**Kick-off: mobile robot that disinfects hospital rooms with mist**

Our customer is a cleaning contractor that runs fleets on hospital wards. Its staff have no workshop. They want a robot that drives itself from room to room and fogs each one with liquid disinfectant. We plan 300 a year.

**Where it goes**
- At most 520 mm wide, 600 mm long and 1,350 mm high. It must turn round on the spot within a 700 mm circle.
- At most 45 kg without liquid, so that two people can lift it into a van.
- Speed 1 m/s. With full liquid it crosses 5 mm door strips on a damp floor.
- It must notice low obstacles ahead and to the sides.

**What it does**
- At least 1.5 litres of mist an hour, released 650 mm or more above the floor.
- At least 8 litres of liquid on board.
- Three hours' work on a charge, misting throughout.

**Other equipment**
- The contractor will at times carry other equipment instead. That bolts to four M6 threads on 280 x 240 mm and loads the robot with up to 300 N.

**Safety**
- An emergency stop to IEC 60947-5-5, between 0.9 and 1.2 m above the floor. It must still be there when other equipment is carried.
- From 1 m/s it stops within 0.5 m, also when the power fails.
- Staff must be able to push a dead robot away by hand.

**Care**
- Staff refill it, drain it and wipe out the place where the mist forms, all without tools.
- Spilt liquid must not reach the electronics. No cables outside.

**Charging**
- The wards' docks have two sprung contacts on the robot's centre line, 66 and 94 mm above the floor; the upper one is positive. A cord must work too.

Processes and suppliers are open.

# The design

## What the floor and the stop ask

I take 40 kg dry and 10 kg of liquid, so 50 kg or 490 N full. Two cases size the drive.

- **Door strip.** A 75 mm castor meets a 5 mm step at 30 degrees, so it needs 0.58 of its load as push.
- **Emergency stop.** Stopping from 1 m/s in 0.5 s takes 50 kg x 2 m/s² = 100 N, over 0.25 m.

A person may also pull on the robot at hand height, about 1 m up. I allow 200 N there.

## Layout choices

| Question | Taken | Alternative | Why it loses |
|---|---|---|---|
| Drive axle | in the middle, a castor at each corner | 180 mm further back | the same base sweeps a 916 mm circle instead of 608 mm |
| Liquid | tank above the mist chamber, fed by gravity | tank in the base | at 160 mm high, 8 litres fill both 77 mm strips between battery and tyres over a length of 325 mm, and the suspension stands there |
| Screen and stop button | on an arch over the load | on the mist unit | they would leave with the unit when other equipment is carried |
| Laser scanner | in a 31 mm gap under the deck | in the head | at head height it looks over low obstacles |
| Motors | inside the wheels | geared, inboard | only 77 mm lie between battery and tyre, and the suspension needs them |

The gap is closed at the rear, where two ultrasonic sensors watch instead.

Beside the robot the laser sees nothing below 243 mm, so each side of the skirt has two more sensors, 45 mm up and 118 mm before and behind the axle. There each runs ahead of a corner as the robot turns, and the 608 mm circle reaches 56 mm beyond it. If the beam opens 30 degrees downwards, it sees all above 45 - 56 x tan 30° = 13 mm at the circle's edge. Close to the skirt, things up to 45 mm high can slip under it. If the beam opens as far sideways, it ends 118 + 32 = 150 mm from the axle, so a low thing that already stands beside a corner is missed when the robot turns that corner into it. Each corner therefore needs a sensor of its own, not yet in the model. With the base 520 mm wide, the 650 mm circle reaches only 43 mm beyond the sensors, and the 13 mm become 45 - 43 x tan 30° = 20 mm.

## Keeping six wheels on the floor

On a rigid chassis, front castors standing on a 5 mm strip would lift the middle axle 2.5 mm, and the drive would be lost. So each motor hangs on a milled carrier that slides 10 mm up and down on two 10 mm rods. Two springs of 2.3 N/mm, pressed 21 mm, push each carrier down with 97 N.

With about 60 N for wheels and carriers, the tyres carry 2 x 97 + 60 = 254 N. That leaves 392 - 254 = 138 N on the castors when the robot is empty, and about 46 N with both wheels fully up.

The tyre stands 53 mm outboard of the rods. Its 127 N makes 6.7 N m, which bushes 79 mm apart take as 85 N, shared by two rods.

| Need, full robot | Push | Per wheel (80 mm radius) | Available |
|---|---|---|---|
| 5 mm step: 0.58 x 118 N on two castors, if all four share evenly | 68 N | 2.7 N m | 4.7 N m rated |
| 5 mm step under the drive wheels: 127 N x 28 mm each | their own climb | 3.6 N m | 4.7 N m rated |
| Quick stop | 100 N | 4.0 N m | 4.7 N m rated |

Grip on a damp floor, at a friction of 0.4, is 0.4 x 254 = 102 N. The castors' step has room to spare, though less at the rear, where the liquid stands; the quick stop has almost none. The drive wheels meet a 5 mm edge at 20 degrees and need a friction of 0.37 to climb it, which is close too.

## Stopping without power

The stop button's first contact makes the driver brake. Its second cuts the drive relay a moment later. When the drive rail dies, two relays short the motor windings, which gives about 170 N for each m/s. A switch in the side opens that short without power, so that staff can push the robot. It also blocks driving until it is set back.

## From liquid to mist

The tank holds 8.6 litres and the chamber 1.4. A solenoid valve, shut without power, and a float valve keep the liquid 40 mm over a submerged four-disc atomiser rated at 1.8 litres an hour. The fountains rise into a dome 80 mm above the liquid. A blower then drives the mist up a 50 mm duct through the middle of the tank, to an outlet at 770 mm.

Tank, chamber, hoses and valves are polyethylene, polypropylene, silicone and fluororubber; the atomiser and the hand port's cover are stainless steel.

## Deck and arch

The deck is a 4 mm aluminium plate on four pillars. Even if all 300 N acted midway in the 220 mm span, across the 160 mm left beside the plate's window, the stress is (300 x 220 / 4) / (160 x 4² / 6) = 39 MPa, where 5052-H32 yields at 160 or more. Clinch nuts give the M6 pattern.

The posts are 25 x 50 x 3 mm tube. A 200 N pull forwards at 1 m bends each with 100 N x 618 mm, or 12 MPa. The 6 mm upper plate beside the feet works harder: about 105 MPa, an estimate still to be tested.

## Pieces and how they are made

| Pieces | Material | Process | What it asks of the shape |
|---|---|---|---|
| Skirt, band, covers, head, crossbar shells, mist housing | ABS | injection moulding | draft, even walls of 2.5 to 3 mm, leaning lips at the seams |
| Chamber, lid, drip tray, nozzle | polypropylene | injection moulding | draft; slides for side openings |
| Tank | HDPE | rotation moulding | round edges, tapered tunnel, holes cut afterwards |
| Bottom plate, bridges, crossbar core, mast | steel S235 | laser, bending | one thickness each |
| Upper plate, deck plate, cradle, straps | aluminium 5052 | laser, bending | as above |
| Wheel carriers, post feet | aluminium 6061 | milling | few set-ups |
| Axles; drums and side covers | steel C45; aluminium 6061 | turning | bearing seats finished in one holding |
| Spacers; skirt and deck pillars | free-cutting steel; aluminium 6061 | turning | bar sizes |
| Gaskets, seal, pads | foam, silicone | die cutting | flat |

At 300 a year the visible covers repay moulds, and the chassis stays free of tooling.

Bought are motor sets, bearings, tyres, castors, battery, driver, computer, scanner, camera, screen, atomiser, blower, valves and switches.

## Leads and spills

The head's leads run down inside the posts and through covered grooves in the feet. Each motor lead leaves through the hollow axle and hangs in a slack loop. The mist unit's plug mates by itself as the deck is let down.

Holes for pillars, plug, pipe and scanner in the top cover have 4 mm rims. The drip tray drains through a pipe to the floor.

## Building and servicing

Build upwards: bottom plate, bridges and rods; wheels and springs; boards and battery; upper plate; arch and head; skirt, band and top cover. The finished deck slides in under the arch, drops four pins into its pillars and is locked by four set screws.

For daily care, a magnetic door lifts off the front. Behind it are the tank's drain cock and a 120 x 60 mm hand port on thumb screws; the chamber's drain cock stands out through a slot in the door.

## Check against the brief

The changes called for below, the wider stance first among them, are not yet in the model that follows, and hold up its release. The base, the castor bridges and the arch have to be drawn anew for the wider stance.

| Target | Verdict |
|---|---|
| 520 x 600 x 1,350 mm | met: 460 x 521 x 1,213; the wider stance may use up the 520 |
| 700 mm turning circle | met: 608, or 2 x (259 + 66) = 650 with the base 520 wide, as its corners of 66 mm radius then have their centres 259 mm out |
| 45 kg dry | to be tested; estimate 40, to which the wider base and any brakes add |
| 1 m/s | met: 180 rpm gives 1.5, and the driver is limited to 1 |
| 5 mm strip, damp and full | to be tested; the castors need 68 N of 102 N and the rear ones more, the tyres a friction of 0.37 of 0.4 |
| Low obstacles ahead and beside | missed beside the corners until each has its own sensor, otherwise to be tested; ahead with two sonars 100 mm up and a depth camera, beside with four sonars 45 mm up, whose beam, shortest range and echoes from the floor are still unknown; beside, things under 13 mm are missed, or under 20 mm with the base 520 wide, close to the skirt those under 45 mm, and beside a corner all under 243 mm that stand there as a turn begins; the buyer must say from what height a thing counts |
| 1.5 l/h | to be tested; atomiser rated 1.8 |
| Outlet at 650 mm | met: 770 |
| 8 litres | met: 10 |
| 3 h | to be tested; 640 Wh / 170 W = 3.8 h |
| 300 N on four M6 | met: 39 MPa of 160 |
| Stop button height | met: 1,044 mm, on the arch; IEC 60947-5-5 isn't shown, so the order for the latching button must ask for its certificate |
| Stop within 0.5 m | to be tested; 0.25 m powered, 50 kg / 170 = about 0.3 m on shorted windings, and more with sliding tyres, the relays' delay or 30 kg of other equipment; on a ramp it creeps on |
| Pushed by hand when dead | met, by the freewheel switch: about 15 N on level floor |
| Refill, drain, wipe without tools | met for refilling and for the chamber; the tank can only be rinsed, and draining it without tools is missed: the hose must move over from the chamber's cock, so its spring clip has to become one that fingers open |
| Spills kept out | to be tested |
| No cables outside | met |
| Dock and cord | met: strips at 66 and 94 mm, the upper one positive, socket at the rear |

Trade-offs that I accept, except the first, the second and the last, which must change:
- There is no holding brake. On a ramp the robot creeps, even after an emergency stop, so it is parked on level floor and each ward's map bars every ramp. The hazard stays open: each drive wheel needs a spring-applied brake with a hand release, or the buyer's word that no route has a ramp.
- Pushed sideways at 1 m, the empty robot lifts two castors at about 138 N x 0.152 m / 1 m = 21 N and leans onto a suspension stop. It goes over at an estimated 55 to 60 N, still to be tested. The 200 N that I allow a person would topple it, so tyres and castors must move out as far as the size limits and the 700 mm circle let them. Even at 45 kg and 520 mm wide it can't stand more than 441 N x 0.26 m / 1 m = 115 N, so the crossbar also carries a label of 55 x 30 mm in front and behind, which warns not to lean on the arch or pull it, and the manual must tell the buyer why. From 115 to 200 N it would still topple; the buyer has to say whether the size limits can give.
- An 8 mm step needs a friction of 0.48 at the drive wheels, so it is for dry floors only.
- The battery comes out only after the drained deck and the top cover are off.
- The mist rises close behind the crossbar and will wet the head, so its screws are stainless. Its seams must be sealed too, or the nozzle turned away, to keep the stop button and screen dry inside.

design.py (build123d, millimetres) builds the pieces and their assembly, and ends with product, the parts list, where each made piece names the folder of its shop programs. Its other words: bodies: what moves as one, the first standing still; joins: how the copies of a body hold; joints: a tree, each at 0 in the pose drawn; holds_by: the pair that keeps a setting, or hand, or load; stops: copies that meet at the end of a range; rolls: how it runs on the floor; springs: their two ends; cables: drawn only; order: each copy with the way it comes from, and how far; show: about six seconds of the product at work; along: threaded on before the wire is fixed; in_place: wound, tied or threaded where it sits; carries: the load of its use; yearly: how many are made in a year; spec: the ratings, loads, sizes and flows of such a product; drives: what moves each axis; tools: tool points with their payload. Part 1 of 4:

FILE: design.py
"""Mist disinfection robot: a two-wheel carrier with an arch and a screen head, and an ultrasonic mist unit on its deck. It drives toward +y."""
from functools import cache
from math import copysign, cos, radians, sin, tan

from build123d import *


UP, DOWN = (Align.CENTER, Align.CENTER, Align.MIN), (Align.CENTER, Align.CENTER, Align.MAX)
CUT = Mode.SUBTRACT


def pair(*spots):
    """Each spot, and its twin on the left."""
    return [(side * x, y) for x, y in spots for side in (1, -1)]


def four(x, y, about=(0, 0)):
    return [(about[0] + i * x, about[1] + j * y) for j in (1, -1) for i in (1, -1)]


def ring(d, count, start=0, about=(0, 0)):
    return [(about[0] + d / 2 * cos(a := radians(start + k * 360 / count)), about[1] + d / 2 * sin(a)) for k in range(count)]


# Holes for screws
CLEAR = {3: 3.4, 4: 4.5, 5: 5.5, 6: 6.6}
TAP_DRILL = {3: 2.5, 4: 3.3, 5: 4.2, 6: 5.0}
CLINCH_HOLE = {4: 5.4, 5: 6.4, 6: 8.7}
STANDOFF_D, STANDOFF_H = 4.2, 12
PILOT, PILOT_CLEAR, BOSS_D = 2.3, 3.3, 6.4  # for tapping screws of 2.9

# Base covers; heights are above the floor
WALL, SHELL, SEAM = 3, 2.5, 0.5
WALL_R, SHELL_R, RIB_R, RIM_R = WALL / 2, SHELL / 2, WALL / 4, 1  # in the mouldings' inside corners, at the roots of ribs, and on the rims of recesses
SEAM_LIP, SEAM_LEAN, LIP_DRAFT, SKIRT_LIP_X = 2, 3, 1, 213.5  # inside the walls' ends at the seam: a lip whose edge leans, for the mould's shut-off
BASE_W, BASE_R, BOW_R = 446, 66, 900
BASE_L = 520
SKIRT_Z, BAND_Z, BAND_TOP = 22, 146, 221
SKIRT_DRAFT, BAND_DRAFT, BAND_INSET, LEDGE_INSET = 2, 1.5, 5, 19
ARCH_CUT_W, ARCH_CUT_H = 170, 10
FACET_Z, FACET_Y, TONGUE_W, TONGUE_H = 116, 249, 216, 5
PANEL_Y, PANEL_W, PANEL_Z0, PANEL_Z1, PANEL_T = 255.3, 80, 43, 115, 3.6  # the flat recess at each end of the skirt
PANEL_DRAFT = 0.5  # of its inner face
WINDOW_W, WINDOW_H, WINDOW_T, WINDOW_Z = 78, 44, 2, 92
SONAR_D, REAR_SONARS = 16, pair((20, WINDOW_Z))
FRONT_SONARS, FRONT_SONAR_Y = pair((120, 100)), 251.5
SIDE_SONAR_AT = (224.5, 118, 45)  # between a skirt pillar and the castor's swivel; each runs ahead of a corner as the robot turns
SIDE_SONARS = {end: [Pos(side * SIDE_SONAR_AT[0], end * SIDE_SONAR_AT[1], SIDE_SONAR_AT[2]) * Rot(0, side * 90, 0) for side in (-1, 1)] for end in (-1, 1)}  # z looks outward
SWITCH_AT, SWITCH_HOLE, JACK_AT = (21, 55), (29, 13), (-20, 55)
STRIP_L, STRIP_W, STRIP_T, STRIP_PITCH, STRIP_SINK, STRIP_ZS = 72, 14, 3, 56, 6.9, (66, 94)
CONTACT_D, CONTACT_L, CONTACT_FLANGE, CONTACT_H, TAG_T = 6, 3.2, 10, 4.7, 0.8  # the bush's shank is longer than the skirt is thick, so the strip's screws clamp only metal
ROCKER_Y, ROCKER_Z, ROCKER_BODY, ROCKER_DEPTH, ROCKER_TAB = -160, 178, (34, 26), 38, 7  # battery breaker on the left, freewheel switch on the right
BREAKER_TABS, FREEWHEEL_TABS = pair((10, 0)), four(10, 6) + [(0, 6), (0, -6)]  # one tab for each lead
CAMERA_Z, CAMERA_Y, CAMERA_PITCH, CAMERA_SLOT = 182, 227, 45, (93, 28)
COVER_INSET, COVER_W, COVER_R, COVER_TOP, HUMP_Y, HUMP_TOP = 9, 352, 12, 228, -160, 257
COVER_BOW_R = BOW_R - COVER_INSET - 3
DECK_W, DECK_L, DECK_Y, DECK_RIM, DECK_TOP = 354, 440, -2, 259, 280
RAIL_W, RAIL_Y, RAIL_H = 214, 208, 10  # along the deck's front edge
UPSTAND_H, UPSTAND_T, PASS_HOLE, SCANNER_HOLE = 4, 2, 22, 79  # a rim round each hole in the covers keeps spills out of the base
DAM_H, DAM_PLAY = 3, 0.7  # a rim on the band, all round inside the top cover's wall
SPONGE_W, SPONGE_T, SPONGE_SET, BAND_OPENING = 12, 3, 2, (316, 440)  # the band squeezes a sponge strip round each post foot by a third

# Chassis
PLATE_Z, PLATE_T, DECK_PLATE_Z, DECK_PLATE_T = 27, 3, 267, 4
EDGE_BREAK, KEY_HOLE, SOUND_HOLE = 0.3, 12, 5.5  # in the bottom plate
UPPER_Z, UPPER_T = 206, 6  # 200 N on the crossbar stress it to 105 MPa beside the feet
FLOOR, UPPER_TOP, DECK_PLATE_TOP = PLATE_Z + PLATE_T, UPPER_Z + UPPER_T, DECK_PLATE_Z + DECK_PLATE_T
SPACERS, CORNER_SPACERS, SPACER_D = four(70, 230), pair((186, 135)), 12  # the corner spacers stand on the bridges, beside the castors
SIDE_PILLARS, END_PILLARS = four(203, 95), four(51, 237)
SKIRT_PILLARS, SKIRT_PILLAR_D = SIDE_PILLARS + END_PILLARS, 10
DECK_PILLARS, DECK_PILLAR_D = pair((120, -135), (120, 85)), 20
PIN_D, PIN_L, PIN_THREAD, PIN_NECK, PIN_NECK_W, PIN_LEAD = 10, 26, 10, 8, 6, 1.5  # four pins hold the deck in its pillars
PIN_SOCKET, PIN_SOCKET_DEPTH = 11.5, 28  # pin and pillar may each stand 0.3 off on their screws; the set screws take up the play
LOCK_DROP = 18  # the set screws lie this far under the deck plate, in the laser's gap
DOWEL_D, DOWEL_L, DOWEL_DEPTH, DOWEL_X = 3, 10, 6, 6.8  # turns each pillar's set screw outward
DOWELS = [(x + copysign(DOWEL_X, x), y) for x, y in DECK_PILLARS]
BAND_SCREWS = four(165, 60) + four(110, 229)
COVER_SCREWS = pair((90, -90), (90, 130))
DECK_SCREWS = pair((140, 175), (60, -60))
HARNESS_AT, MATE_Z, MATE_DEPTH = (85, -140), 252, 12  # the mist unit plugs itself in as the deck is let down, 14 after the pins have entered
MATE_FLAT, MATE_KEY = 7, 2  # plug and socket sit in D-holes, each within 3 degrees, with key and keyway toward +x; the keyway's mouth takes 10
DOWNPIPE_AT, DOWNPIPE_D, DOWNPIPE_WALL, DOWNPIPE_Z0, DOWNPIPE_Z1, DOWNPIPE_HOLE = (-122, -95), 20, 2, 20, 256, 25  # from the drip tray to the floor
SERVICE_X, SERVICE_Y = 50, -205  # the battery's window runs on over its plug and the fuses
CASTOR_X, CASTOR_Y, CASTOR_ROOM = 152, 176, 64  # as far into the corners as they can swivel, 4 clear of the skirt
CASTOR_H, CASTOR_WHEEL, CASTOR_W, CASTOR_TRAIL, CASTOR_PITCH = 100, 75, 22, 24, 40
BRIDGE_T, BRIDGE_Y, BRIDGE_L, BRIDGE_W, BRIDGE_LIP = 3, 165, 396, 104, 18
BRIDGE_TOP = CASTOR_H + BRIDGE_T
CASTOR_SCREWS = [spot for x in (CASTOR_X, -CASTOR_X) for spot in four(CASTOR_PITCH / 2, CASTOR_PITCH / 2, (x, CASTOR_Y))]
PROPS = four(75, 30, (0, BRIDGE_Y))
GUARD_T, GUARD_X, GUARD_W, GUARD_SCREWS = 1, 169, 56, four(16, 98)
GUARD_LINE = [(106, GUARD_T / 2), (88, GUARD_T / 2), (88, 96), (37, 147)]  # y, and height over the bottom plate; 6 clear of the tyre at full bump
BOARD_L, BOARD_W, BOARD_T, BOARD_X, BOARD_HOLES = 140, 84, 1.6, 80, four(65, 37)
BOARD_Z, MAIN_FUSE_AT = CASTOR_H + STANDOFF_H, (34, 24)
BRAKE_AT, BRAKE_BOARD_L, BRAKE_BOARD_W, BRAKE_BOARD_HOLES, BRAKE_BOARD_Z = (0, -BRIDGE_Y), 80, 38, four(36, 15), PLATE_Z + STANDOFF_H  # under the rear bridge, out of every wheel's track
UNIT_X, UNIT_HOLES, UNIT_FLANGE = -82, four(70, 30), 3.3  # the screws end within the bridge, clear of the castor's plate
BATTERY_W, BATTERY_L, BATTERY_H, BATTERY_TRAY_T = 150, 190, 160, 1.5
BELT_Y, BELT_W, BELT_T, BATTERY_SCREWS = 52, 25, 1.2, four(87, 80)
SCANNER_Y = 165
SCANNER_SCREWS = ring(56, 3, 90)
BRACKET_T, BRACKET_SCREWS = 2, pair((30, CAMERA_Y - 17))
SPEAKER_AT, SPEAKER_SCREWS = (0, BRIDGE_Y), pair((24, 0))

# Hub motors and suspension, with z outward from the tyre's inner face
TRACK, WHEEL_D, WHEEL_W, TRAVEL = 350, 160, 45, 10
AXLE_Z, HUB_X = WHEEL_D / 2, (TRACK - WHEEL_W) / 2
DRUM_D, ROTOR_D, STATOR_D, ROTOR_Z0, ROTOR_Z1, DRUM_FLOOR, DRUM_END = 128, 114, 102, 9, 35, 41, 53
OUTER_BEARING, INNER_BEARING, SEAL = (15, 32, 9), (17, 35, 10), (17, 28, 5)  # 6002, 6003, lip seal: bore, outside, width
SIDE_T, SIDE_PILOT, SIDE_END = 4, 3, -16
BEARING_GRIP, SHAFT_PLAY, WAVE_GAP = 0.02, 0.012, 1  # the turning outer rings are pressed into N7, the inner rings slide on g6, and a wave washer sets them
RIM_SCREWS, JACK_SCREWS, ENCODER_SCREWS = ring(121, 6, 30), ring(121, 2), ring(32, 3)  # two spare threads lift the cover against the magnets
ENCODER_RING, ENCODER_RECESS, ENCODER_PLAY = (42, 56, 2.5), 1.2, 0.06  # bore, outside, height
AXLE_END, AXLE_D, AXLE_FLATS, AXLE_BORE, FLAT_END, COLLAR_D, STATOR_Z, STATOR_SEAT = -44.5, 16, 13, 9, -17.5, 22, 18, 20
LEAD_SLOT, LEAD_SLOT_FLOOR, AXLE_BORE_END = (2, 17), 1.5, 8
ROD_X, ROD_Y, ROD_D, BUSH_D, BUFFER_T, BUFFER_BORE = 122, 40, 10, 12, 5, 9.7
RODS = four(ROD_X, ROD_Y)
ROD_HOLE, ROD_PILOT, ROD_PILOT_L, BUSH_BORE, BUSH_GRIP = 8, 7.97, 2.5, 10.14, 0.04  # pilots in reamed holes set the rods' pitch; a pressed bush keeps 0.1 of play
CARRIER_W, CARRIER_L, CARRIER_R, CARRIER_LOW, CARRIER_HIGH = 26, 108, 5, -34, 60  # bushes 79 apart: with the tyre 53 outboard, friction takes a fifth of the load
CARRIER_GAP, CARRIER_WEB, CARRIER_NOTCH = 54, -6, 16.2  # solid from the web up, so that the clamp moves the bush seats by only 0.002
CLAMP_T, CLAMP_THREAD, CLAMP_SCREWS = 10, 17, [(0, 14), (0, -14)]  # tightened to 7 N m
SPRING_OD, SPRING_WIRE, SPRING_COILS, SPRING_FITTED, SPRING_FREE = 20, 2, 12, 56, 77
GUIDE_D, GUIDE_BORE, GUIDE_FLANGE, GUIDE_FLANGE_T = 14, 10.2, 22, 4
SPRING_Z = AXLE_Z + CARRIER_HIGH
CLIP_Z, CLIP_GROOVE = SPRING_Z + SPRING_FITTED + GUIDE_FLANGE_T, (8, 1.1)  # DIN 6799
GUIDE_L = CLIP_Z - (SPRING_Z + 1 + BUFFER_T + TRAVEL)

# Arch
POST_IN, POST_OUT, POST_Z0, POST_Z1 = 205, 230, 382, 800
POST_DEPTH, POST_WALL, POST_R = 50, 3, 4
FOOT_LINE = [(179, UPPER_TOP), (210, UPPER_TOP), (210, 320), (POST_OUT, 344), (POST_OUT, POST_Z0), (POST_IN, POST_Z0), (187, 360)]
FOOT_BEND_R, FOOT_BENDS, SPIGOT_H, SPIGOT_W, SPIGOT_DEPTH, SPIGOT_R, SPIGOT_LEAD = 10, (2, 3, 6), 42, 18.6, 42, 2, 0.8
FOOT_THREADS = {6: 14, 5: 11, 3: 7}  # depths
FOOT_SCREWS = four(8, 18, (193, 0))
GROOVE_W, GROOVE_STEPS = 14, [(200, UPPER_TOP - 10), (210, 337), (220, 351)]  # cable way: each floor's x, and the height that it starts at
POST_SCREWS, CORE_SCREW_ZS = pair((14, POST_Z0 + 11), (14, POST_Z0 + 32)), (POST_Z1 - 65, POST_Z1 - 15)
FOOT_COVER_T, FOOT_COVER_W, FOOT_COVER_SCREWS = 1, 40, [(13, 35), (-13, 105)]
YOKE_TOP = 1000
YOKE_OUTER = [(POST_OUT, POST_Z1 - 25), (POST_OUT, 810), (219, 838), (219, 941), (130, YOKE_TOP)]
YOKE_INNER = [(84, 924), (113, 937), (194, 926), (194, 830), (POST_IN - 0.5, 805), (POST_IN - 0.5, POST_Z1 - 25)]
YOKE_R, YOKE_SCREWS = 18, pair((45, 945), (160, 947), (201, 858))
YOKE_MOUTH = (22.2, 32, POST_Z1 - 12)  # width, length and level of the relief in each leg's open end
YOKE_SLOTS = {"rear": (164, 8), "front": (186, 20.9)}  # width and depth
CORE_T, CORE_W, CORE_R, CORE_TOP = 5, 30, 8, 990
LABEL_AT, LABEL_SIZE = (122, 962), (55, 30, 0.3)  # on the crossbar, beside the head: don't lean, don't pull
CROWN_LINE, CROWN_L, CROWN_SCREWS = [(118, 1018), (233, 942)], 426, pair((74, 0))
MAST_T, MAST_W, MAST_Y, MAST_TOP, MAST_SCREWS = 4, 120, 8, 1195, pair((35, -6))

# Head
HEAD_W, HEAD_Z0, HEAD_Z1, HEAD_R = 178, 1018, 1213, 34
HEAD_SEAM_Y, HEAD_DEPTH, CHIN_Z = 26, 51, 952
BAY_W, BAY_TOP, BAY_DEPTH, SCOOP = 132, 1112, 4, (112, 22, 1184, 9)  # scoop: width, height, level, depth
STOP_Z, STOP_HOLE, BUTTON_Z, BUTTON_HOLE = 1044, 22.3, 1083, 16.2  # IEC 60947-5-1
HEAD_REAR_SCREWS, HEAD_FRONT_SCREWS = pair((50, 1047), (38, 1184)), pair((48, 1078), (48, 1156))
SCREEN_W, SCREEN_H, SCREEN_T, SCREEN_R, SCREEN_TILT, SCREEN_OUT = 150, 230, 7, 18, 6, 30
TAPE_W, TAPE_T = 10, 1
SCREEN_SINK = SCREEN_T + TAPE_T

# Mist unit; x and y from its own middle
MIST_Y, MIST_SCREWS = -60, four(140, 120)  # four M6 on 280 x 240
TRAY_W, TRAY_L, TRAY_H = 344, 304, 18
TRAY_FLOOR = DECK_TOP + WALL
HOUSING_W, HOUSING_L, HOUSING_R, HOUSING_Z0, HOUSING_TOP, HOUSING_DRAFT = 330, 290, 25, TRAY_FLOOR + 1, 629, 1
GRILLE_Z, GRILLE_PITCH, GRILLE_SLOT, GRILLE_W, GRILLE_FIELDS = 321, 5, 2.6, 38, [(-49, 17), (0, 13), (49, 17)]
DOOR_W, DOOR_H, DOOR_Z, LAMP_AT, NOTCH_TOP, GRIP_Z = 176, 110, 361, (-132, 346), 337, 582
SILL_H, SILL_OUT = 2.6, 6  # the ledge under the grille
DOORWAY, DOOR_RIM, MAGNET_D, DOOR_MAGNET_T, MAGNETS = (146, 94), 11, 8, 1.5, pair((80.5, 0))
HATCH_W, HATCH_TOP, HATCH_DRAFT = 228, 448, 3  # in the front: opens on the chamber's port, the tank cock, the blower and the valves
SERVICE_DOOR, SERVICE_DOOR_T, SERVICE_MAGNETS = (256, 184), 2, pair((80, 174))  # stands inside the tray's rim; heights from the housing's foot
FINGER_AT, FINGER_HOLE = (0, 148), 20
TOP_W, TOP_REAR, TOP_FRONT, TOP_LIP = 262, -140, 122, 15
TOP_Z = HOUSING_TOP + WALL
HOUSING_SPRUE = (0, -58)
STRAP_Y, STRAP_W, STRAP_LEG_X, STRAP_FOOT_X, STRAP_SCREW_X, ALU_T = 42, 25, 128, 152, 142, 3
TOP_SCREW_X = 105
TOP_SCREWS = four(TOP_SCREW_X, STRAP_Y)
COLLAR_OD, COLLAR_H, COLLAR_SCREWS = 106, 17, ring(86, 3, 30)
NOZZLE_D, NOZZLE_TIP, NOZZLE_H, NOZZLE_SEAT, CAP_D, CAP_H = 64, 62, 113, 10, 67, 35
CORNER_D, CORNER_H, CORNER_BORE, CORNER_FLOOR, CORNER_HOLE = 39, 43, 32, 10, 7
# Inside the mist unit
CRADLE_W, CRADLE_L, CRADLE_Z, CRADLE_TOP, SLEEVE_D = 314, 190, 289, 450, 14
SLEEVE_L = CRADLE_Z - DECK_PLATE_TOP
TANK_W, TANK_H, TANK_R, TANK_EDGE, TANK_WALL = 250, 167, 30, 14, 4  # holds 8.6 litres, and the chamber 1.4
TUNNEL_D, TUNNEL_DRAFT = 58, 2  # at the parting; the tank shrinks onto these two cores
FILLER_AT, FILLER_HOLE, GAUGE_AT, GAUGE_HOLE = (0, 86), 36, (-70, -85), 28
FILLER_D, FILLER_H, FILLER_THREAD, FILLER_SEAL_HOLE, FILLER_SEAL_D = 42, 30, 11, 50, 58  # a grommet's lip seals on the neck's side, and puts no lift on the top panel
FEED_Y, FEED_Z, FEED_HOLE, FEED_BARB, FEED_HOSE = 70, 432, 12, (10, 28), (6, 9)  # both barbs look forward, where a hand reaches them
OUTLET_AT, FLOAT_AT, FLOAT_STEM, SOLENOID_SOCKET = (98, FEED_Y), (54, FEED_Y), 16, 7
TANK_COCK_AT, TANK_COCK_STEM = (-OUTLET_AT[0], FEED_Y), 33  # empties the tank without power, through the drain hose
DUCT_D, DUCT_WALL, DUCT_L = 50, 2, 201
DOME_D, DOME_H, DOME_R = 84, 44, 12  # the fountains rise through a dome, 80 over the liquid, and on into the duct
WIPER_T, WIPER_SET, WIPER_BORE = 1.5, 1.2, 48.8  # squeezed 20 % under the nozzle, stretched 2.5 % on the duct
TUB_W, TUB_L, TUB_Y, TUB_Z0, TUB_Z1, TUB_DRAFT, FLANGE_W, FLANGE_L, FLANGE_R = 176, 150, 31, 297, 395, 1.5, 208, 182, 26
GASKET_T, GASKET_SET, LID_RIM, LID_STOP_D = 3, 2, 6, 5.8  # closed-cell silicone sponge, squeezed a third by 500 N
TUB_FLOOR, LID_Z = TUB_Z0 + SHELL, TUB_Z1 + GASKET_SET
LID_TOP = LID_Z + SHELL
LID_SCREWS = [(x, TUB_Y + end * (FLANGE_L / 2 - 7)) for end in (1, -1) for x in (-66, 0, 66)] + four(FLANGE_W / 2 - 7, 36, (0, TUB_Y))
LID_NUT, NUT_RIB = 5.5, 1.8  # across the flats of ISO 10511 M3
TUB_LEGS, TUB_LEG_Z = four(72, 57, (0, TUB_Y)), 289
PORT_W, PORT_H, PORT_R, PORT_Y, PORT_Z = 120, 60, 12, 114, 351  # a hand reaches in here to descale the chamber and lift the atomiser out
PORT_SCREWS, PORT_BOSS, INSERT_D, INSERT_L, PORT_COVER, PORT_COVER_T = four(68, 27), 9, 5, 6, (152, 70), 2  # the bosses stop the cover, and set its gasket's squeeze
DRAIN_Z, SUMP_W, SUMP_Y, SUMP_Z = 306, 44, 80, 291.5  # the sump lets the cock's bore down to 3 over the floor
COCK_BORE, COCK_PLUG, COCK_PLUG_D, COCK_BARB = 7, 65, 12, (75, 95)  # from the chamber's wall; the handle turns 13 clear of the housing
DRAIN_HOSE, DRAIN_BEND, DRAIN_LOOP_X, DRAIN_END_X = (8, 12), 35, 110, 40  # 315 long beyond the barb: it reaches a bucket in front of the base
FORK_X, FORK_W, FORK_GAP, FORK_TOP = 75, 26, 11.2, 311  # two forks on the deck stow it
SPOUT_AT, SPOUT_D, SPOUT_BORE, SPOUT_Z = (DOWNPIPE_AT[0], DOWNPIPE_AT[1] - MIST_Y), 14, 10, 250  # the tray's drain passes twice what the feed can
ATOMISER_W, ATOMISER_H, DISC_D, DISCS = 52, 20, 16, four(11, 11)
PEGS, PEG_D, PEG_H, EAR_Z, EAR_T, EAR_HOLE = four(33, 18), 3.6, 10, 3, 2, 6  # its ears are pushed on pegs, in grommets
LEVEL_SWITCHES, GLAND_AT, BULKHEAD_HOLE = pair((60, 10)), (72, -22), 12.4
LOW_LEVEL, WORK_LEVEL, HIGH_LEVEL = 344, 359, 372  # 25, 40 and 53 over the discs
BLOWER_AT, BLOWER_SCREWS, HOOD_X, HOOD_Y, HOOD_H = (-42, 67), [(-39, 12), (39, -12)], 4, 85, 29
MIST_BOARD_AT, MIST_BOARD_L, MIST_BOARD_W, MIST_BOARD_Z, MIST_BOARD_HOLES = (-15, -96), 110, 64, 301, four(50, 27)  # above the tray's rim
BOSS_HOLLOW = (3.4, 9.5)  # the board's tall bosses are cored from below as well
PLUG_AT, PLUG_Z = (HARNESS_AT[0], HARNESS_AT[1] - MIST_Y), 297
TRAY_DOMES = [(TUB_LEGS, TUB_LEG_Z, 7), ([PLUG_AT], PLUG_Z, 28)]  # these holes are raised, so that no drip gets out
PAD_L, PAD_T, FILTER_T = 150, 9, 8  # the pads are squeezed a third


def at(spots, z=0, about=(0, 0)):
    return Locations(*[(about[0] + x, about[1] + y, z) for x, y in spots])


def turned_round(spots):
    """The spots at the front, and the same turned half round to the rear."""
    return list(spots) + [(-x, -y) for x, y in spots]


def rounded(w, l, r, x=0, y=0):
    with BuildSketch() as outline:
        with Locations((x, y)):
            RectangleRounded(w, l, r)
    return outline.sketch


def d_hole(spot):
    """For the mist unit's plug or its socket."""
    with BuildSketch() as outline:
        with Locations(spot):
            Circle(BUTTON_HOLE / 2)
        with Locations((spot[0] + MATE_FLAT + 0.1, spot[1])):
            Rectangle(BUTTON_HOLE, BUTTON_HOLE, align=(Align.MIN, Align.CENTER), mode=CUT)
    return outline.sketch


def drafted(outline, z0, z1, angle, edge=0):
    """The outline at z0, narrowing by the draft angle toward z1, where its edge is rounded."""
    way = 1 if z1 > z0 else -1
    with BuildPart() as body:
        extrude(Pos(0, 0, z0) * outline, amount=abs(z1 - z0), dir=(0, 0, way))
        if angle:
            draft(body.faces().sort_by(Axis.Z)[1:-1], Plane((0, 0, z0), z_dir=(0, 0, way)), angle)
        if edge:
            fillet(body.faces().sort_by(Axis.Z, reverse=way < 0)[-1].edges(), edge)
    return body.part


def outlined(points, r=0, corners=None):
    """A polygon, with all or the listed corners rounded."""
    with BuildSketch() as outline:
        Polygon(*points, align=None)
        if r:
            fillet([v for v in outline.vertices() if any(abs(v.X - x) + abs(v.Y - y) < 0.01 for x, y in corners or points)], r)
    return outline.sketch


def both_sides(points):
    return list(points) + [(-x, z) for x, z in reversed(points)]


def strip(points, t, r):
    """The section of a strip t thick, bent to an inside radius r; the points lie on its middle."""
    with BuildSketch() as section:
        with BuildLine():
            FilletPolyline(*points, radius=r + t / 2)
        trace(line_width=t)
    return section.sketch


def spun(profile):
    """The solid that a profile of (radius, z) sweeps about z."""
    with BuildPart() as body:
        revolve(Plane.XZ * outlined(profile), Axis.Z)
    return body.part


def tapped(m, depth):
    """A blind tapped hole, going down from z = 0."""
    r, core = m / 2, TAP_DRILL[m] / 2
    return spun([(0, 0), (r, 0), (r, -depth), (core, -depth), (core, -depth - 3), (0, -depth - 3 - 0.6 * core)])


def cored(spots, z, depth, d=PILOT, about=(0, 0)):
    """Moulded holes with their draft, from z upward, or downward for a negative depth."""
    with BuildPart() as pins:
        with at(spots, z, about):
            Cone(d / 2 + 0.05, d / 2 + 0.05 - abs(depth) * tan(radians(0.55)), abs(depth), rotation=(180 * (depth < 0), 0, 0), align=UP)
    return pins.part


def dimples(spots, z, d, under=False):
    """Room for the stub that a gate leaves on the neighbouring piece"""
    with BuildPart() as hollows:
        with at(spots, z):
            Cone(d / 2, d / 2 - 0.4, 0.8, rotation=(180 * (not under), 0, 0), align=UP)
    return hollows.part


def well(spots, top, floor, d, wall=0.0):
    """Sunk seats for screw heads, d across at the floor; with a wall, the bosses that hold them."""
    depth = abs(top - floor) + wall
    with BuildPart() as wells:
        with at(spots, floor - wall):
            Cone(d / 2 + 0.8 * wall, d / 2 + 0.8 * wall + depth * tan(radians(0.7)), depth, align=UP)
    return wells.part


def upstands(spots, d, top):
    """Rims for holes of that diameter in a cover's top."""
    with BuildPart() as rims:
        with at(spots, top - 1):
            Cone(d / 2 + UPSTAND_T + 0.2, d / 2 + UPSTAND_T, UPSTAND_H + 1, align=UP)
    return rims.part


def hose(size, path):
    """A hose of (bore, outside) along a path."""
    with BuildPart() as tube:
        with BuildSketch(Plane(path @ 0, z_dir=path % 0)):
            Circle(size[1] / 2)
            Circle(size[0] / 2, mode=CUT)
        sweep(path=path)
    return tube.part


# Base covers


def base_plan(inset):
    """The base from above: straight sides, bowed ends, round corners."""
    with BuildSketch() as plan:
        Rectangle(BASE_W - 2 * inset, 2 * BASE_L)
        for end in (1, -1):
            with Locations((0, end * (BASE_L / 2 - BOW_R))):
                Circle(BOW_R - inset, mode=Mode.INTERSECT)
        fillet(plan.vertices(), BASE_R - inset)
    return plan.sketch


def end_plane(end, y):
    """Upright, looking out of the front (1) or the rear (-1), y from the middle."""
    return Plane((0, end * y, 0), x_dir=(-end, 0, 0), z_dir=(0, end, 0))


@cache
def skirt_body(end, wall=0):
    with BuildPart() as body:
        add(drafted(base_plan(wall), SKIRT_Z, BAND_Z - wall, SKIRT_DRAFT, 2 if wall else 4))
        if end < 0:  # the sloping facet
            foot = BASE_L / 2 - (FACET_Z - SKIRT_Z) * tan(radians(SKIRT_DRAFT))
            split(bisect_by=Plane((0, -foot, FACET_Z), z_dir=(0, FACET_Z - BAND_Z, foot - FACET_Y)).offset(-wall), keep=Keep.BOTTOM)
        if wall:  # the wall steps in behind the recess
            back = rounded(PANEL_W + 10, 40, 3, 0, end * (PANEL_Y - PANEL_T + 20))
            add(drafted(back, BAND_Z, PANEL_Z0 - WALL, PANEL_DRAFT), mode=CUT)
    return body.part


def open_at_seam(room, end, x, z0, z1):
    """The room inside one half. It runs out through the seam between two lips, which stand x from the middle at the top"""
    mouth = outlined(both_sides([(x + (z1 - z0) * tan(radians(SEAM_LEAN)), z0), (x, z1)]))
    with BuildPart() as opened:
        add(room)
        split(bisect_by=Plane((0, end * SEAM_LIP, z0), z_dir=(0, end, -tan(radians(LIP_DRAFT)))))
        extrude(end_plane(end, 3 * SEAM_LIP) * mouth, amount=BASE_L, dir=(0, -end, 0))
    return opened.part


def skirt_room(end):
    return open_at_seam(skirt_body(end, WALL), end, SKIRT_LIP_X, SKIRT_Z, BAND_Z - WALL)


def skirt_arch():
    """The shallow arch in the skirt's rear edge."""
    with BuildPart() as arch:
        line = both_sides([(ARCH_CUT_W / 2 + 30, SKIRT_Z - ARCH_CUT_H / 2), (ARCH_CUT_W / 2 - 15, SKIRT_Z + ARCH_CUT_H)])
        extrude(end_plane(-1, 200) * outlined(line, 40, line[1:3]), amount=150, dir=(0, -1, 0))
    return arch.part


def skirt_half(end):
    pillars = [(x, y) for x, y in SKIRT_PILLARS if y * end > 0]
    with BuildPart() as skirt:
        add(skirt_body(end))
        with Locations(*SIDE_SONARS[end]):  # upright seats on the leaning wall
            Cone(SONAR_D / 2 + 3.4, SONAR_D / 2 + 3, 5.5, align=DOWN)
        add(skirt_room(end), mode=CUT)
        with Locations(*SIDE_SONARS[end]):
            Cylinder(SONAR_D / 2, 14, align=DOWN, mode=CUT)
        with BuildSketch(Plane.XY.offset(BAND_Z - WALL)):  # a ledge stays, with a tab on each pillar
            add(base_plan(LEDGE_INSET))
            with Locations(*pillars):
                Circle(9, mode=CUT)
        extrude(amount=WALL, mode=CUT)
        with at(pillars, BAND_Z):
            Hole(2.6, WALL)
        split(bisect_by=end_plane(end, SEAM / 2))
        add(end_plane(end, 0) * drafted(rounded(PANEL_W + 1, PANEL_Z1 - PANEL_Z0 + 1, 8, 0, (PANEL_Z0 + PANEL_Z1) / 2), PANEL_Y + 6, PANEL_Y, 3), mode=CUT)
    return skirt.part


def make_rear_skirt():
    with BuildPart() as skirt:
        add(skirt_half(-1))
        add(skirt_arch(), mode=CUT)
        add(drafted(rounded(TONGUE_W, WALL, 1, 0, WALL / 2 + 0.2 - FACET_Y), BAND_Z - 1, BAND_Z + TONGUE_H, 2))
        with BuildSketch(end_plane(-1, PANEL_Y)):
            with Locations(*REAR_SONARS):
                Circle(SONAR_D / 2)
            with Locations(SWITCH_AT):
                Rectangle(*SWITCH_HOLE)
            with Locations(JACK_AT):
                Circle(4.1)
        extrude(amount=-6, mode=CUT)
    return skirt.part


def make_front_skirt():
    """Carries the charging strips and four sonars"""
    with BuildPart() as skirt:
        add(skirt_half(1))
        with Locations(end_plane(1, FRONT_SONAR_Y)), Locations(*FRONT_SONARS):
            Cone(SONAR_D / 2 + 3.4, SONAR_D / 2 + 3, 5.5, align=DOWN)
        add(skirt_body(1, WALL) & end_plane(1, 0) * drafted(rounded(300, 40, 5, 0, FRONT_SONARS[0][1]), 235, 260, 0), mode=CUT)
        with BuildSketch(end_plane(1, PANEL_Y)):
            with Locations(*FRONT_SONARS):
                Circle(SONAR_D / 2)
            with Locations(*pair(*[(STRIP_PITCH / 2, z) for z in STRIP_ZS])):
                Circle(CONTACT_D / 2 + 0.25)
        extrude(amount=-14, mode=CUT)
    return skirt.part


@cache
def band_body(wall=0):
    return drafted(base_plan(BAND_INSET + wall), BAND_Z + SEAM, BAND_TOP - wall, BAND_DRAFT, 5 - wall)


def band_room(end):
    """The lips end flush with the notches for the foot seals."""
    return open_at_seam(band_body(WALL), end, FOOT_LINE[1][0] + SPONGE_SET, BAND_Z + SEAM, BAND_TOP - WALL)


def band_notch():
    """Room for the skirt's tongue."""
    with BuildPart() as notch:
        extrude(end_plane(-1, 200) * outlined(both_sides([(TONGUE_W / 2 + 6, BAND_Z - 4), (TONGUE_W / 2 + 1, BAND_Z + TONGUE_H + SEAM)])), amount=150, dir=(0, -1, 0))
    return notch.part


def dam_plan(inset):
    """Follows the inside of the top cover's wall."""
    inset += WALL + DAM_PLAY
    with BuildSketch() as plan:
        Rectangle(COVER_W - 2 * inset, 2 * BASE_L)
        for end in (1, -1):
            with Locations((0, end * (BASE_L / 2 - BOW_R))):
                Circle(COVER_BOW_R - inset, mode=Mode.INTERSECT)
        fillet(plan.vertices(), COVER_R - inset)
    return plan.sketch


FOOT_SEAL_X = FOOT_LINE[0][0] + SPONGE_W * (FOOT_LINE[6][0] - FOOT_LINE[0][0]) / (FOOT_LINE[6][1] - UPPER_TOP)  # the foot's inner face at the seal's upper edge


def foot_seal_plan(t):
    """A strip t thick round the right foot and its cover; its ends lie back to back in the band's seam."""
    inner, outer = FOOT_SEAL_X - FOOT_COVER_T, FOOT_LINE[1][0]
    with BuildSketch() as plan:
        add(rounded(outer - inner + 2 * t, POST_DEPTH + 2 * t, POST_R + t, (inner + outer) / 2))
        with Locations((inner, 0)):
            Rectangle(inner - BAND_OPENING[0] / 2 + 1, 2 * t, align=(Align.MAX, Align.CENTER))
    return plan.sketch


def band_half(end):
    screws = [(x, y) for x, y in BAND_SCREWS if y * end > 0]
    with BuildPart() as band:
        add(band_body())
        add(band_room(end), mode=CUT)
        add(drafted(dam_plan(0), BAND_TOP, BAND_TOP + DAM_H, 3))
        add(drafted(dam_plan(UPSTAND_T - 0.3), BAND_TOP + DAM_H, BAND_TOP, 3), mode=CUT)
        with BuildSketch(Plane.XY.offset(BAND_TOP - WALL)):
            add(foot_seal_plan(SPONGE_SET))
            mirror(about=Plane.YZ)
            RectangleRounded(*BAND_OPENING, 30)
        extrude(amount=WALL + DAM_H, mode=CUT)
        with at(screws, UPPER_TOP):
            Cone(4.6, 4.8, BAND_TOP - 1 - UPPER_TOP, align=UP)
            Hole(2.6, 20)
        split(bisect_by=end_plane(end, SEAM / 2))
    return band.part


def make_rear_band():
    with BuildPart() as band:
        add(band_half(-1))
        add(band_notch(), mode=CUT)
        with BuildSketch(Plane.YZ):  # a rocker in each side
            with Locations((ROCKER_Y, ROCKER_Z)):
                Rectangle(ROCKER_BODY[1] + 0.1, ROCKER_BODY[0] + 0.2)
        extrude(amount=BASE_W, both=True, mode=CUT)
    return band.part


def make_front_band():
    with BuildPart() as band:
        add(band_half(1))
        with BuildSketch(end_plane(1, CAMERA_Y)):  # the depth camera looks out
            with Locations((0, CAMERA_Z)):
                SlotOverall(*CAMERA_SLOT)
        extrude(amount=40, mode=CUT)
    return band.part


@cache
def cover_body(wall=0):
    """A low lid that leaves the laser its gap, and a hump that closes the gap at the rear."""
    with BuildSketch() as low:
        with Locations((0, BASE_L / 2 - BOW_R)):
            Circle(COVER_BOW_R - wall)
        with Locations((0, HUMP_Y - 30)):
            Rectangle(COVER_W - 2 * wall, BASE_L, align=(Align.CENTER, Align.MIN), mode=Mode.INTERSECT)
        fillet(low.vertices(), COVER_R - wall)
    with BuildSketch() as hump:
        add(base_plan(COVER_INSET + wall))
        with Locations((0, HUMP_Y - wall)):
            Rectangle(BASE_L, BASE_L, align=(Align.CENTER, Align.MAX), mode=Mode.INTERSECT)
        fillet(hump.vertices().group_by(Axis.Y)[-1], 14 - wall)
    with BuildPart() as body:
        add(drafted(low.sketch, BAND_TOP, COVER_TOP - wall, 5, 4 - wall))
        add(drafted(hump.sketch, BAND_TOP, HUMP_TOP - wall, 4, 7 - wall))
        fillet(body.edges(Select.NEW).sort_by(SortBy.LENGTH)[-1], WALL_R + wall)
    return body.part


def make_top_cover():
    with BuildPart() as cover:
        add(cover_body())
        add(cover_body(WALL), mode=CUT)
        with at(COVER_SCREWS, UPPER_TOP):
            Cone(4.4, 4.7, COVER_TOP - 1 - UPPER_TOP, align=UP)
        fillet(cover.edges(Select.NEW), RIB_R)
        add(cored(COVER_SCREWS, UPPER_TOP, COVER_TOP - UPPER_TOP, 5.2), mode=CUT)
        for spots, d in ((DECK_PILLARS + [HARNESS_AT, DOWNPIPE_AT], PASS_HOLE), ([(0, SCANNER_Y)], SCANNER_HOLE)):
            add(upstands(spots, d, COVER_TOP))
            fillet(cover.edges(Select.NEW), WALL_R)
            add(cored(spots, COVER_TOP + UPSTAND_H, -UPSTAND_H - WALL, d), mode=CUT)
    return cover.part


MIST_ON_DECK = [(x, y + MIST_Y) for x, y in MIST_SCREWS]


@cache
def deck_body(wall=0):
    return drafted(rounded(DECK_W - 2 * wall, DECK_L - 2 * wall, 20 - wall, 0, DECK_Y), DECK_RIM, DECK_TOP - wall, 3, 5 - wall)


def deck_ribs():
    """With their bosses; they bear on the deck plate"""
    seat = DECK_PLATE_TOP
    with BuildPart() as ribs:
        for y in sorted({y for _, y in MIST_ON_DECK + DECK_SCREWS}):
            add(drafted(rounded(DECK_W - 20, 1.9, 0.5, 0, y), DECK_TOP - 2, seat, 1))
        for x in (-MIST_SCREWS[0][0], 0, MIST_SCREWS[0][0]):
            add(drafted(rounded(1.9, DECK_L - 20, 0.5, x, DECK_Y), DECK_TOP - 2, seat, 1))
        with at(MIST_ON_DECK, seat):
            Cone(SLEEVE_D / 2 + 2.3, SLEEVE_D / 2 + 2.5, DECK_TOP - 1 - seat, align=UP)
        with at(DECK_SCREWS, seat):
            Cone(4.9, 5.1, DECK_TOP - 1 - seat, align=UP)
    return ribs.part


def make_deck_cover():
    seat = DECK_PLATE_TOP
    with BuildPart() as deck:
        add(deck_body())
        add(deck_body(WALL), mode=CUT)
        add(deck_ribs())
        fillet(deck.edges(Select.NEW), RIB_R)
        add(cored(MIST_ON_DECK, seat, DECK_TOP - seat, SLEEVE_D + 1.2), mode=CUT)
        with at(DECK_SCREWS, DECK_TOP):
            CounterSinkHole(CLEAR[4] / 2, 4.6, counter_sink_angle=90)
        add(upstands([HARNESS_AT], PASS_HOLE, DECK_TOP))
        fillet(deck.edges(Select.NEW), WALL_R)
        add(cored([HARNESS_AT], DECK_TOP + UPSTAND_H, -UPSTAND_H - WALL, PASS_HOLE), mode=CUT)
        with at([DOWNPIPE_AT], DECK_TOP):
            Hole(SPOUT_D / 2 + 1.5, WALL)
        add(drafted(rounded(RAIL_W, WALL, 1.2, 0, RAIL_Y), DECK_TOP, DECK_TOP + RAIL_H, 1.5, 0.8))
        fillet(deck.edges(Select.LAST).group_by(Axis.Z)[0], WALL_R)
        for run in DRAIN_RUNS:  # forks for the drain hose
            y = MIST_Y + DRAIN_SEAT.offset(run).origin.Y
            add(drafted(rounded(WALL, FORK_W, 1, FORK_X, y), DECK_TOP, FORK_TOP, 0.6))
            fillet(deck.edges(Select.LAST).group_by(Axis.Z)[0], WALL_R)
            add(drafted(rounded(2 * WALL, FORK_GAP + 0.5, 0.5, FORK_X, y), FORK_TOP + 1, DRAIN_Z - DRAIN_HOSE[1], 1), mode=CUT)
    return deck.part


def make_rear_window():
    with BuildPart() as window:
        with BuildSketch():
            RectangleRounded(WINDOW_W, WINDOW_H, 7)
            with Locations(*[(x, 0) for x, _ in REAR_SONARS]):
                Circle(SONAR_D / 2 + 0.3, mode=CUT)
        extrude(amount=WINDOW_T)
    return window.part


def make_charging_strip():
    with BuildPart() as contact:
        with BuildSketch():
            RectangleRounded(STRIP_L, STRIP_W, 5)
        extrude(amount=STRIP_T)
        with at(pair((STRIP_PITCH / 2, 0)), STRIP_T):
            CounterSinkHole(CLEAR[3] / 2, STRIP_SINK / 2, counter_sink_angle=90)
    return contact.part


def make_contact_bush():
    """Takes the charging current and the screw's force through the skirt"""
    return stepped(CLEAR[3], (CONTACT_D, 0, CONTACT_L), (CONTACT_FLANGE, CONTACT_L, CONTACT_H))


# Arch


def foot_outline():
    return outlined(FOOT_LINE, FOOT_BEND_R, [FOOT_LINE[k] for k in FOOT_BENDS])


SPIGOT_X = POST_IN + POST_WALL + SPIGOT_W / 2
FOOT_FACE = Plane((FOOT_LINE[0][0], 0, UPPER_TOP), x_dir=(0, -1, 0), z_dir=(UPPER_TOP - FOOT_LINE[6][1], 0, FOOT_LINE[6][0] - FOOT_LINE[0][0]))  # the inner face


def make_post_foot():
    with BuildPart() as foot:
        extrude(Plane.XZ * foot_outline(), amount=POST_DEPTH / 2, both=True)
        fillet([e for e in foot.edges() if abs(e.center().Y) > POST_DEPTH / 2 - 0.01 and UPPER_TOP + 1 < e.center().Z < POST_Z0 - 1], POST_R)
        extrude(Pos(0, 0, POST_Z0) * rounded(SPIGOT_W, SPIGOT_DEPTH, SPIGOT_R, SPIGOT_X, 0), amount=SPIGOT_H)
        chamfer(foot.faces().sort_by(Axis.Z)[-1].edges(), SPIGOT_LEAD)
        for floor, start in GROOVE_STEPS:
            with BuildSketch(Plane.YZ.offset(floor)):
                SlotCenterPoint((0, POST_Z1), (0, start), GROOVE_W)
            extrude(amount=-POST_DEPTH, mode=CUT)
        with Locations(*[Pos(x, y, UPPER_TOP) * Rot(180, 0, 0) for x, y in FOOT_SCREWS]):
            add(tapped(6, FOOT_THREADS[6]), mode=CUT)
        with Locations(*[Pos(POST_IN + POST_WALL, y, z) * Rot(0, -90, 0) for y, z in POST_SCREWS]):
            add(tapped(5, FOOT_THREADS[5]), mode=CUT)
        with Locations(FOOT_FACE), Locations(*FOOT_COVER_SCREWS):
            add(tapped(3, FOOT_THREADS[3]), mode=CUT)
    return foot.part


def make_foot_cover():
    """Closes the foot's cable way; drawn on the foot's inner face"""
    knee, top = (FOOT_FACE.to_local_coords(Vector(x, 0, z)) for x, z in (FOOT_LINE[6], FOOT_LINE[5]))
    lean = (top - knee).normalized()
    bend = Vector(0, knee.Y + FOOT_COVER_T / 2 * (1 - lean.Y) / -lean.Z, FOOT_COVER_T / 2)
    tip = bend + lean * ((top - knee).length - 1)
    with BuildPart() as cover:
        extrude(Plane.YZ * strip([(1, bend.Z), (bend.Y, bend.Z), (tip.Y, tip.Z)], FOOT_COVER_T, FOOT_BEND_R), amount=FOOT_COVER_W / 2, both=True)
        with at(FOOT_COVER_SCREWS):
            Hole(CLEAR[3] / 2)
    return cover.part


POST_HOLES = [(y, z - POST_Z0) for y, z in POST_SCREWS + [(0, z) for z in CORE_SCREW_ZS]]


def make_post():
    with BuildPart() as post:
        with BuildSketch():
            RectangleRounded(POST_OUT - POST_IN, POST_DEPTH, POST_R)
            RectangleRounded(POST_OUT - POST_IN - 2 * POST_WALL, POST_DEPTH - 2 * POST_WALL, POST_R - POST_WALL, mode=CUT)
        extrude(amount=POST_Z1 - POST_Z0)
        with BuildSketch(Plane.YZ):
            with Locations(*POST_HOLES):
                Circle(CLEAR[5] / 2)
        extrude(amount=-POST_DEPTH, mode=CUT)
    return post.part


def make_crossbar_core():
    x, z = POST_IN + POST_WALL + CORE_T / 2, CORE_TOP - CORE_T / 2
    with BuildPart() as core:
        extrude(Plane.XZ * strip(both_sides([(x, CORE_SCREW_ZS[0] - 13), (x, z - 55), (x - 83, z)]), CORE_T, CORE_R), amount=CORE_W / 2, both=True)
        with BuildSketch(Plane.YZ):
            with Locations(*[(0, z) for z in CORE_SCREW_ZS]):
                Circle(5 / 2)
        extrude(amount=POST_OUT, both=True, mode=CUT)
        with at(MAST_SCREWS, CORE_TOP):
            Hole(5 / 2, CORE_T + 1)
        with at(CROWN_SCREWS, CORE_TOP):
            Hole(4 / 2, CORE_T + 1)
    return core.part


@cache
def yoke_body(wall=0):
    """Half of the crossbar with its shoulders, lying down: y is the height, z the depth from the seam."""
    points = both_sides(YOKE_OUTER) + [(-x, z) for x, z in reversed(YOKE_INNER)] + YOKE_INNER
    with BuildSketch() as outline:
        add(outlined(points, YOKE_R, [p for p in points if p[1] > POST_Z1]))
        if wall:
            offset(amount=-wall, kind=Kind.INTERSECTION)
    return drafted(outline.sketch, 0, POST_DEPTH / 2 - wall, 1, POST_R - wall)


def yoke_room():
    """The legs' walls are relieved at their open ends, where the mould shuts off"""
    width, length, level = YOKE_MOUTH
    with BuildPart() as room:
        add(yoke_body(SHELL))
        for x, y in pair(((YOKE_INNER[-1][0] + POST_OUT) / 2, level)):
            add(drafted(rounded(width, length, 3, x, y), 0, POST_DEPTH / 2 - SHELL, SEAM_LEAN, RIM_R))
    return room.part


def yoke_slot(side):
    """In the top wall, for the mast, the cap's bosses and the cables."""
    width, depth = YOKE_SLOTS[side]
    return drafted(rounded(width, 30, 2, 0, YOKE_TOP + 10), -1, depth, 3)


def yoke_shell(side):
    with BuildPart() as shell:
        add(yoke_body())
        add(yoke_room(), mode=CUT)
        split(bisect_by=Plane((0, POST_Z1, 0), z_dir=(0, 1, 0)))
        add(yoke_slot(side), mode=CUT)
        for x in (100, -100):  # ribs that sit on the core and hold its edge
            add(drafted(rounded(1.8, 9, 0.5, x, CORE_TOP + 4.5), POST_DEPTH / 2 - 2, 6, 0.5))
            add(drafted(rounded(1.7, 16, 0.5, x, CORE_TOP), POST_DEPTH / 2 - 2, CORE_W / 2, 0.5))
    return shell.part


def make_rear_yoke():
    with BuildPart() as shell:
        add(yoke_shell("rear"))
        with at(YOKE_SCREWS):
            Cone(BOSS_D / 2 - 0.2, BOSS_D / 2 + 0.1, POST_DEPTH / 2 - 1, align=UP)
        for x, z in YOKE_SCREWS[-2:]:  # the bosses in the legs are tied to the wall, widely enough to leave the mould no thin fins
            add(drafted(rounded(4, 4, 0.5, x - 3.5 * x / abs(x), z), POST_DEPTH / 2 - 2, 1, 0.5))
        add(cored(YOKE_SCREWS, 0, POST_DEPTH / 2 - SHELL), mode=CUT)
    return shell.part


def make_front_yoke():
    with BuildPart() as shell:
        add(yoke_shell("front"))
        add(well(YOKE_SCREWS, POST_DEPTH / 2 - 1, SHELL, 6, SHELL))
        add(well(YOKE_SCREWS, POST_DEPTH / 2 + 1, SHELL, 6), mode=CUT)
        with at(YOKE_SCREWS):
            Hole(PILOT_CLEAR / 2)
    return shell.part


def roof(line, lift, r):
    """All that lies under a line of two slopes, across the arch."""
    (x0, z0), (x1, z1) = line
    points = both_sides([(x1 + 200, 700), (x1 + 200, z1 + 200 * (z1 - z0) / (x1 - x0)), (x0, z0)])
    with BuildSketch() as outline:
        add(outlined(points, r, points[2:4]))
        if lift:
            offset(amount=lift, kind=Kind.INTERSECTION)
    with BuildPart() as under:
        extrude(Plane.XZ * outline.sketch, amount=100, both=True)
    return under.part


def crown_seat():
    return roof(YOKE_OUTER[:2:-1], 0.1, YOKE_R)

@cache
def crown_body(wall=0):
    with BuildPart() as body:
        add(drafted(rounded(CROWN_L - 2 * wall, POST_DEPTH + 1 - 2 * wall, 10 - wall), 930, HEAD_Z0 + 5, 1))
        add(roof(CROWN_LINE, -wall, 25), mode=Mode.INTERSECT)
        fillet([e for e in body.edges() if e.bounding_box().min.Z > 940 and abs(e.center().Y) + max(abs(e.center().X) - 190, 0) > 15], 4 - wall)
    return body.part


def make_crown():
    """The white cap on the crossbar."""
    with BuildPart() as crown:
        add(crown_body())
        add(crown_body(SHELL), mode=CUT)
        add(crown_seat(), mode=CUT)
        add(well(CROWN_SCREWS, HEAD_Z0 - 1, CORE_TOP + SHELL, 8.2, SHELL))
        fillet(crown.edges(Select.NEW), SHELL_R)
        add(well(CROWN_SCREWS, HEAD_Z0 + 1, CORE_TOP + SHELL, 8.2), mode=CUT)
        with at(CROWN_SCREWS, CORE_TOP):
            Hole(CLEAR[4] / 2, 5)
        extrude(Pos(0, 0, HEAD_Z0) * rounded(MAST_W + 3, 14.4, 2, 0, MAST_Y + 5.7), amount=-4, mode=CUT)
    return crown.part


# Head; the shells lie down: y is the height, z the depth from the seam


def make_head_mast():
    y, z = MAST_Y + MAST_T / 2, CORE_TOP + MAST_T / 2
    with BuildPart() as mast:
        extrude(Plane.YZ * strip([(1 - CORE_W / 2, z), (y, z), (y, MAST_TOP)], MAST_T, MAST_T), amount=MAST_W / 2, both=True)
        fillet(mast.edges().filter_by(Axis.Y).group_by(Axis.Z)[-1], 10)
        with at(MAST_SCREWS, CORE_TOP):
            Hole(CLEAR[5] / 2, 5)
        with BuildSketch(Plane.XZ):
            with Locations((0, (HEAD_Z0 + MAST_TOP) / 2 - 10)):
                RectangleRounded(36, MAST_TOP - HEAD_Z0 - 30, 8)
            with Locations(*HEAD_REAR_SCREWS, *HEAD_FRONT_SCREWS):
                Circle(4 / 2)
        extrude(amount=-20, mode=CUT)
    return mast.part


def head_outline(bottom, low_r, wall):
    with BuildSketch() as outline:
        with Locations((0, (bottom + HEAD_Z1) / 2)):
            Rectangle(HEAD_W - 2 * wall, HEAD_Z1 - bottom - 2 * wall)
        fillet(outline.vertices().group_by(Axis.Y)[-1], HEAD_R - wall)
        fillet(outline.vertices().group_by(Axis.Y)[0], low_r - wall)
    return outline.sketch


@cache
def head_back_body(wall=0):
    with BuildSketch() as bay:  # the buttons sit under an arched brow
        with Locations((0, BAY_TOP - 200)):
            Circle(200 + wall)
        with Locations((0, HEAD_Z0 - 30)):
            Rectangle(BAY_W + 2 * wall, 200, align=(Align.CENTER, Align.MIN), mode=Mode.INTERSECT)
        fillet(bay.vertices(), 10 + wall)
    w, h, level, depth = SCOOP
    with BuildPart() as body:
        add(drafted(head_outline(HEAD_Z0, 14, wall), 0, HEAD_DEPTH - wall, 2, 10 - wall))
        for outline, deep, angle in ((bay.sketch, BAY_DEPTH, 15), (rounded(w + 2 * wall, h + 2 * wall, 10 + wall, 0, level), depth, 12)):
            add(drafted(outline, HEAD_DEPTH + 1 - wall, HEAD_DEPTH - deep - wall, angle, SHELL_R + wall), mode=CUT)
            fillet(body.edges(Select.NEW), SHELL_R if wall else RIM_R)
    return body.part


def head_slot():
    """In the floor, for the mast and the cables."""
    return drafted(rounded(MAST_W + 6, 30, 2, 0, HEAD_Z0 - 9), -1, HEAD_SEAM_Y - MAST_Y + 2, 3)


def make_head_back():
    seat = HEAD_SEAM_Y - MAST_Y + SHELL
    with BuildPart() as shell:
        add(head_back_body())
        add(head_back_body(SHELL), mode=CUT)
        add(head_slot(), mode=CUT)
        add(well(HEAD_REAR_SCREWS, HEAD_DEPTH, seat, 8.2, SHELL) & head_back_body())
        fillet(shell.edges(Select.NEW), SHELL_R)
        add(well(HEAD_REAR_SCREWS, HEAD_DEPTH + 1, seat, 8.2), mode=CUT)
        with at(HEAD_REAR_SCREWS):
            Hole(2.4)
        with at([(0, STOP_Z)], HEAD_DEPTH):
            Hole(STOP_HOLE / 2, 10)
        with at([(0, BUTTON_Z)], HEAD_DEPTH):
            Hole(BUTTON_HOLE / 2, 10)
    return shell.part


SCREEN_Z = (CHIN_Z + HEAD_Z1) / 2
SCREEN_FACE = Plane((0, SCREEN_Z, SCREEN_OUT), x_dir=(1, 0, 0), z_dir=(0, sin(radians(SCREEN_TILT)), cos(radians(SCREEN_TILT))))


@cache
def head_front_body(wall=0):
    with BuildPart() as pocket:
        add(drafted(rounded(SCREEN_W + 4 + 2 * wall, SCREEN_H + 3 + 2 * wall, SCREEN_R + 2 + wall, 0, SCREEN_Z), 2 * SCREEN_OUT, 0, 1))
        split(bisect_by=SCREEN_FACE.offset(-SCREEN_SINK - wall))
        fillet(pocket.faces().sort_by(Axis.Z)[0].edges(), SHELL_R + wall)
    with BuildPart() as body:
        add(drafted(head_outline(CHIN_Z, HEAD_R, wall), 0, 2 * SCREEN_OUT, 2))
        split(bisect_by=SCREEN_FACE.offset(-wall), keep=Keep.BOTTOM)
        fillet(body.faces().sort_by(Axis.Z)[-1].edges(), 6 - wall)
        add(pocket.part, mode=CUT)
        fillet(body.edges(Select.NEW), SHELL_R if wall else RIM_R)
    return body.part


def make_head_front():
    seat = MAST_Y + MAST_T - HEAD_SEAM_Y + SHELL
    with BuildPart() as bosses:
        add(well(HEAD_FRONT_SCREWS, SCREEN_OUT, seat, 8.2, SHELL))
        split(bisect_by=SCREEN_FACE.offset(-SCREEN_SINK - 1), keep=Keep.BOTTOM)
    with BuildPart() as shell:
        add(head_front_body())
        add(head_front_body(SHELL), mode=CUT)
        add(bosses.part)
        fillet(shell.edges(Select.NEW), SHELL_R)
        add(well(HEAD_FRONT_SCREWS, SCREEN_OUT + 5, seat, 8.2), mode=CUT)
        with at(HEAD_FRONT_SCREWS):
            Hole(2.4)
        extrude(rounded(36, 30, 5, 0, BAY_TOP + 10), amount=SCREEN_OUT, mode=CUT)  # the screen's lead passes
    return shell.part


def make_screen_tape():
    """Sticky on both sides"""
    with BuildPart() as tape:
        with BuildSketch():
            for inset, mode in ((1, Mode.ADD), (1 + TAPE_W, CUT)):
                RectangleRounded(SCREEN_W - 2 * inset, SCREEN_H - 2 * inset, SCREEN_R - inset, mode=mode)
        extrude(amount=TAPE_T)
    return tape.part


# Mist unit, outside


def housing_wall(z):
    """How far the housing's rear face lies from its middle at that height."""
    return HOUSING_L / 2 - (z - HOUSING_Z0) * tan(radians(HOUSING_DRAFT))


@cache
def housing_body(wall=0):
    with BuildPart() as body:
        add(drafted(rounded(HOUSING_W - 2 * wall, HOUSING_L - 2 * wall, HOUSING_R - wall), HOUSING_Z0, HOUSING_TOP - wall, HOUSING_DRAFT, 13 - wall))
        add(drafted(rounded(TOP_W + 2 + 2 * wall, 40 + 2 * wall, 7 + wall, 0, TOP_REAR - 11), TOP_Z, GRIP_Z - wall, 1, 5 + wall), mode=CUT)  # finger recess
        fillet(body.edges(Select.NEW), WALL_R if wall else RIM_R)
    return body.part


def housing_notches():
    """The corners are cut back over the corner posts, and the front has its hatch."""
    x, y = MIST_SCREWS[0]
    with BuildSketch() as side:
        with BuildLine():
            RadiusArc((x - 26, HOUSING_Z0 - 2), (x + 17, NOTCH_TOP), -85)
            Polyline((x + 17, NOTCH_TOP), (x + 90, NOTCH_TOP), (x + 90, HOUSING_Z0 - 2), (x - 26, HOUSING_Z0 - 2))
        make_face()
        mirror(about=Plane.YZ)
    with BuildPart() as notches:
        for end in (1, -1):
            extrude(end_plane(end, y - 20) * side.sketch, amount=100, dir=(0, end, 0))
        add(drafted(rounded(2 * HOUSING_W, 2 * y - 16, 1), NOTCH_TOP, HOUSING_Z0 - 2, 5), mode=CUT)
        hatch = both_sides([(HATCH_W / 2 + (HATCH_TOP - DECK_TOP) * tan(radians(HATCH_DRAFT)), DECK_TOP), (HATCH_W / 2, HATCH_TOP)])
        extrude(end_plane(1, y) * outlined(hatch, 8, hatch[1:3]), amount=100, dir=(0, 1, 0))
    return notches.part
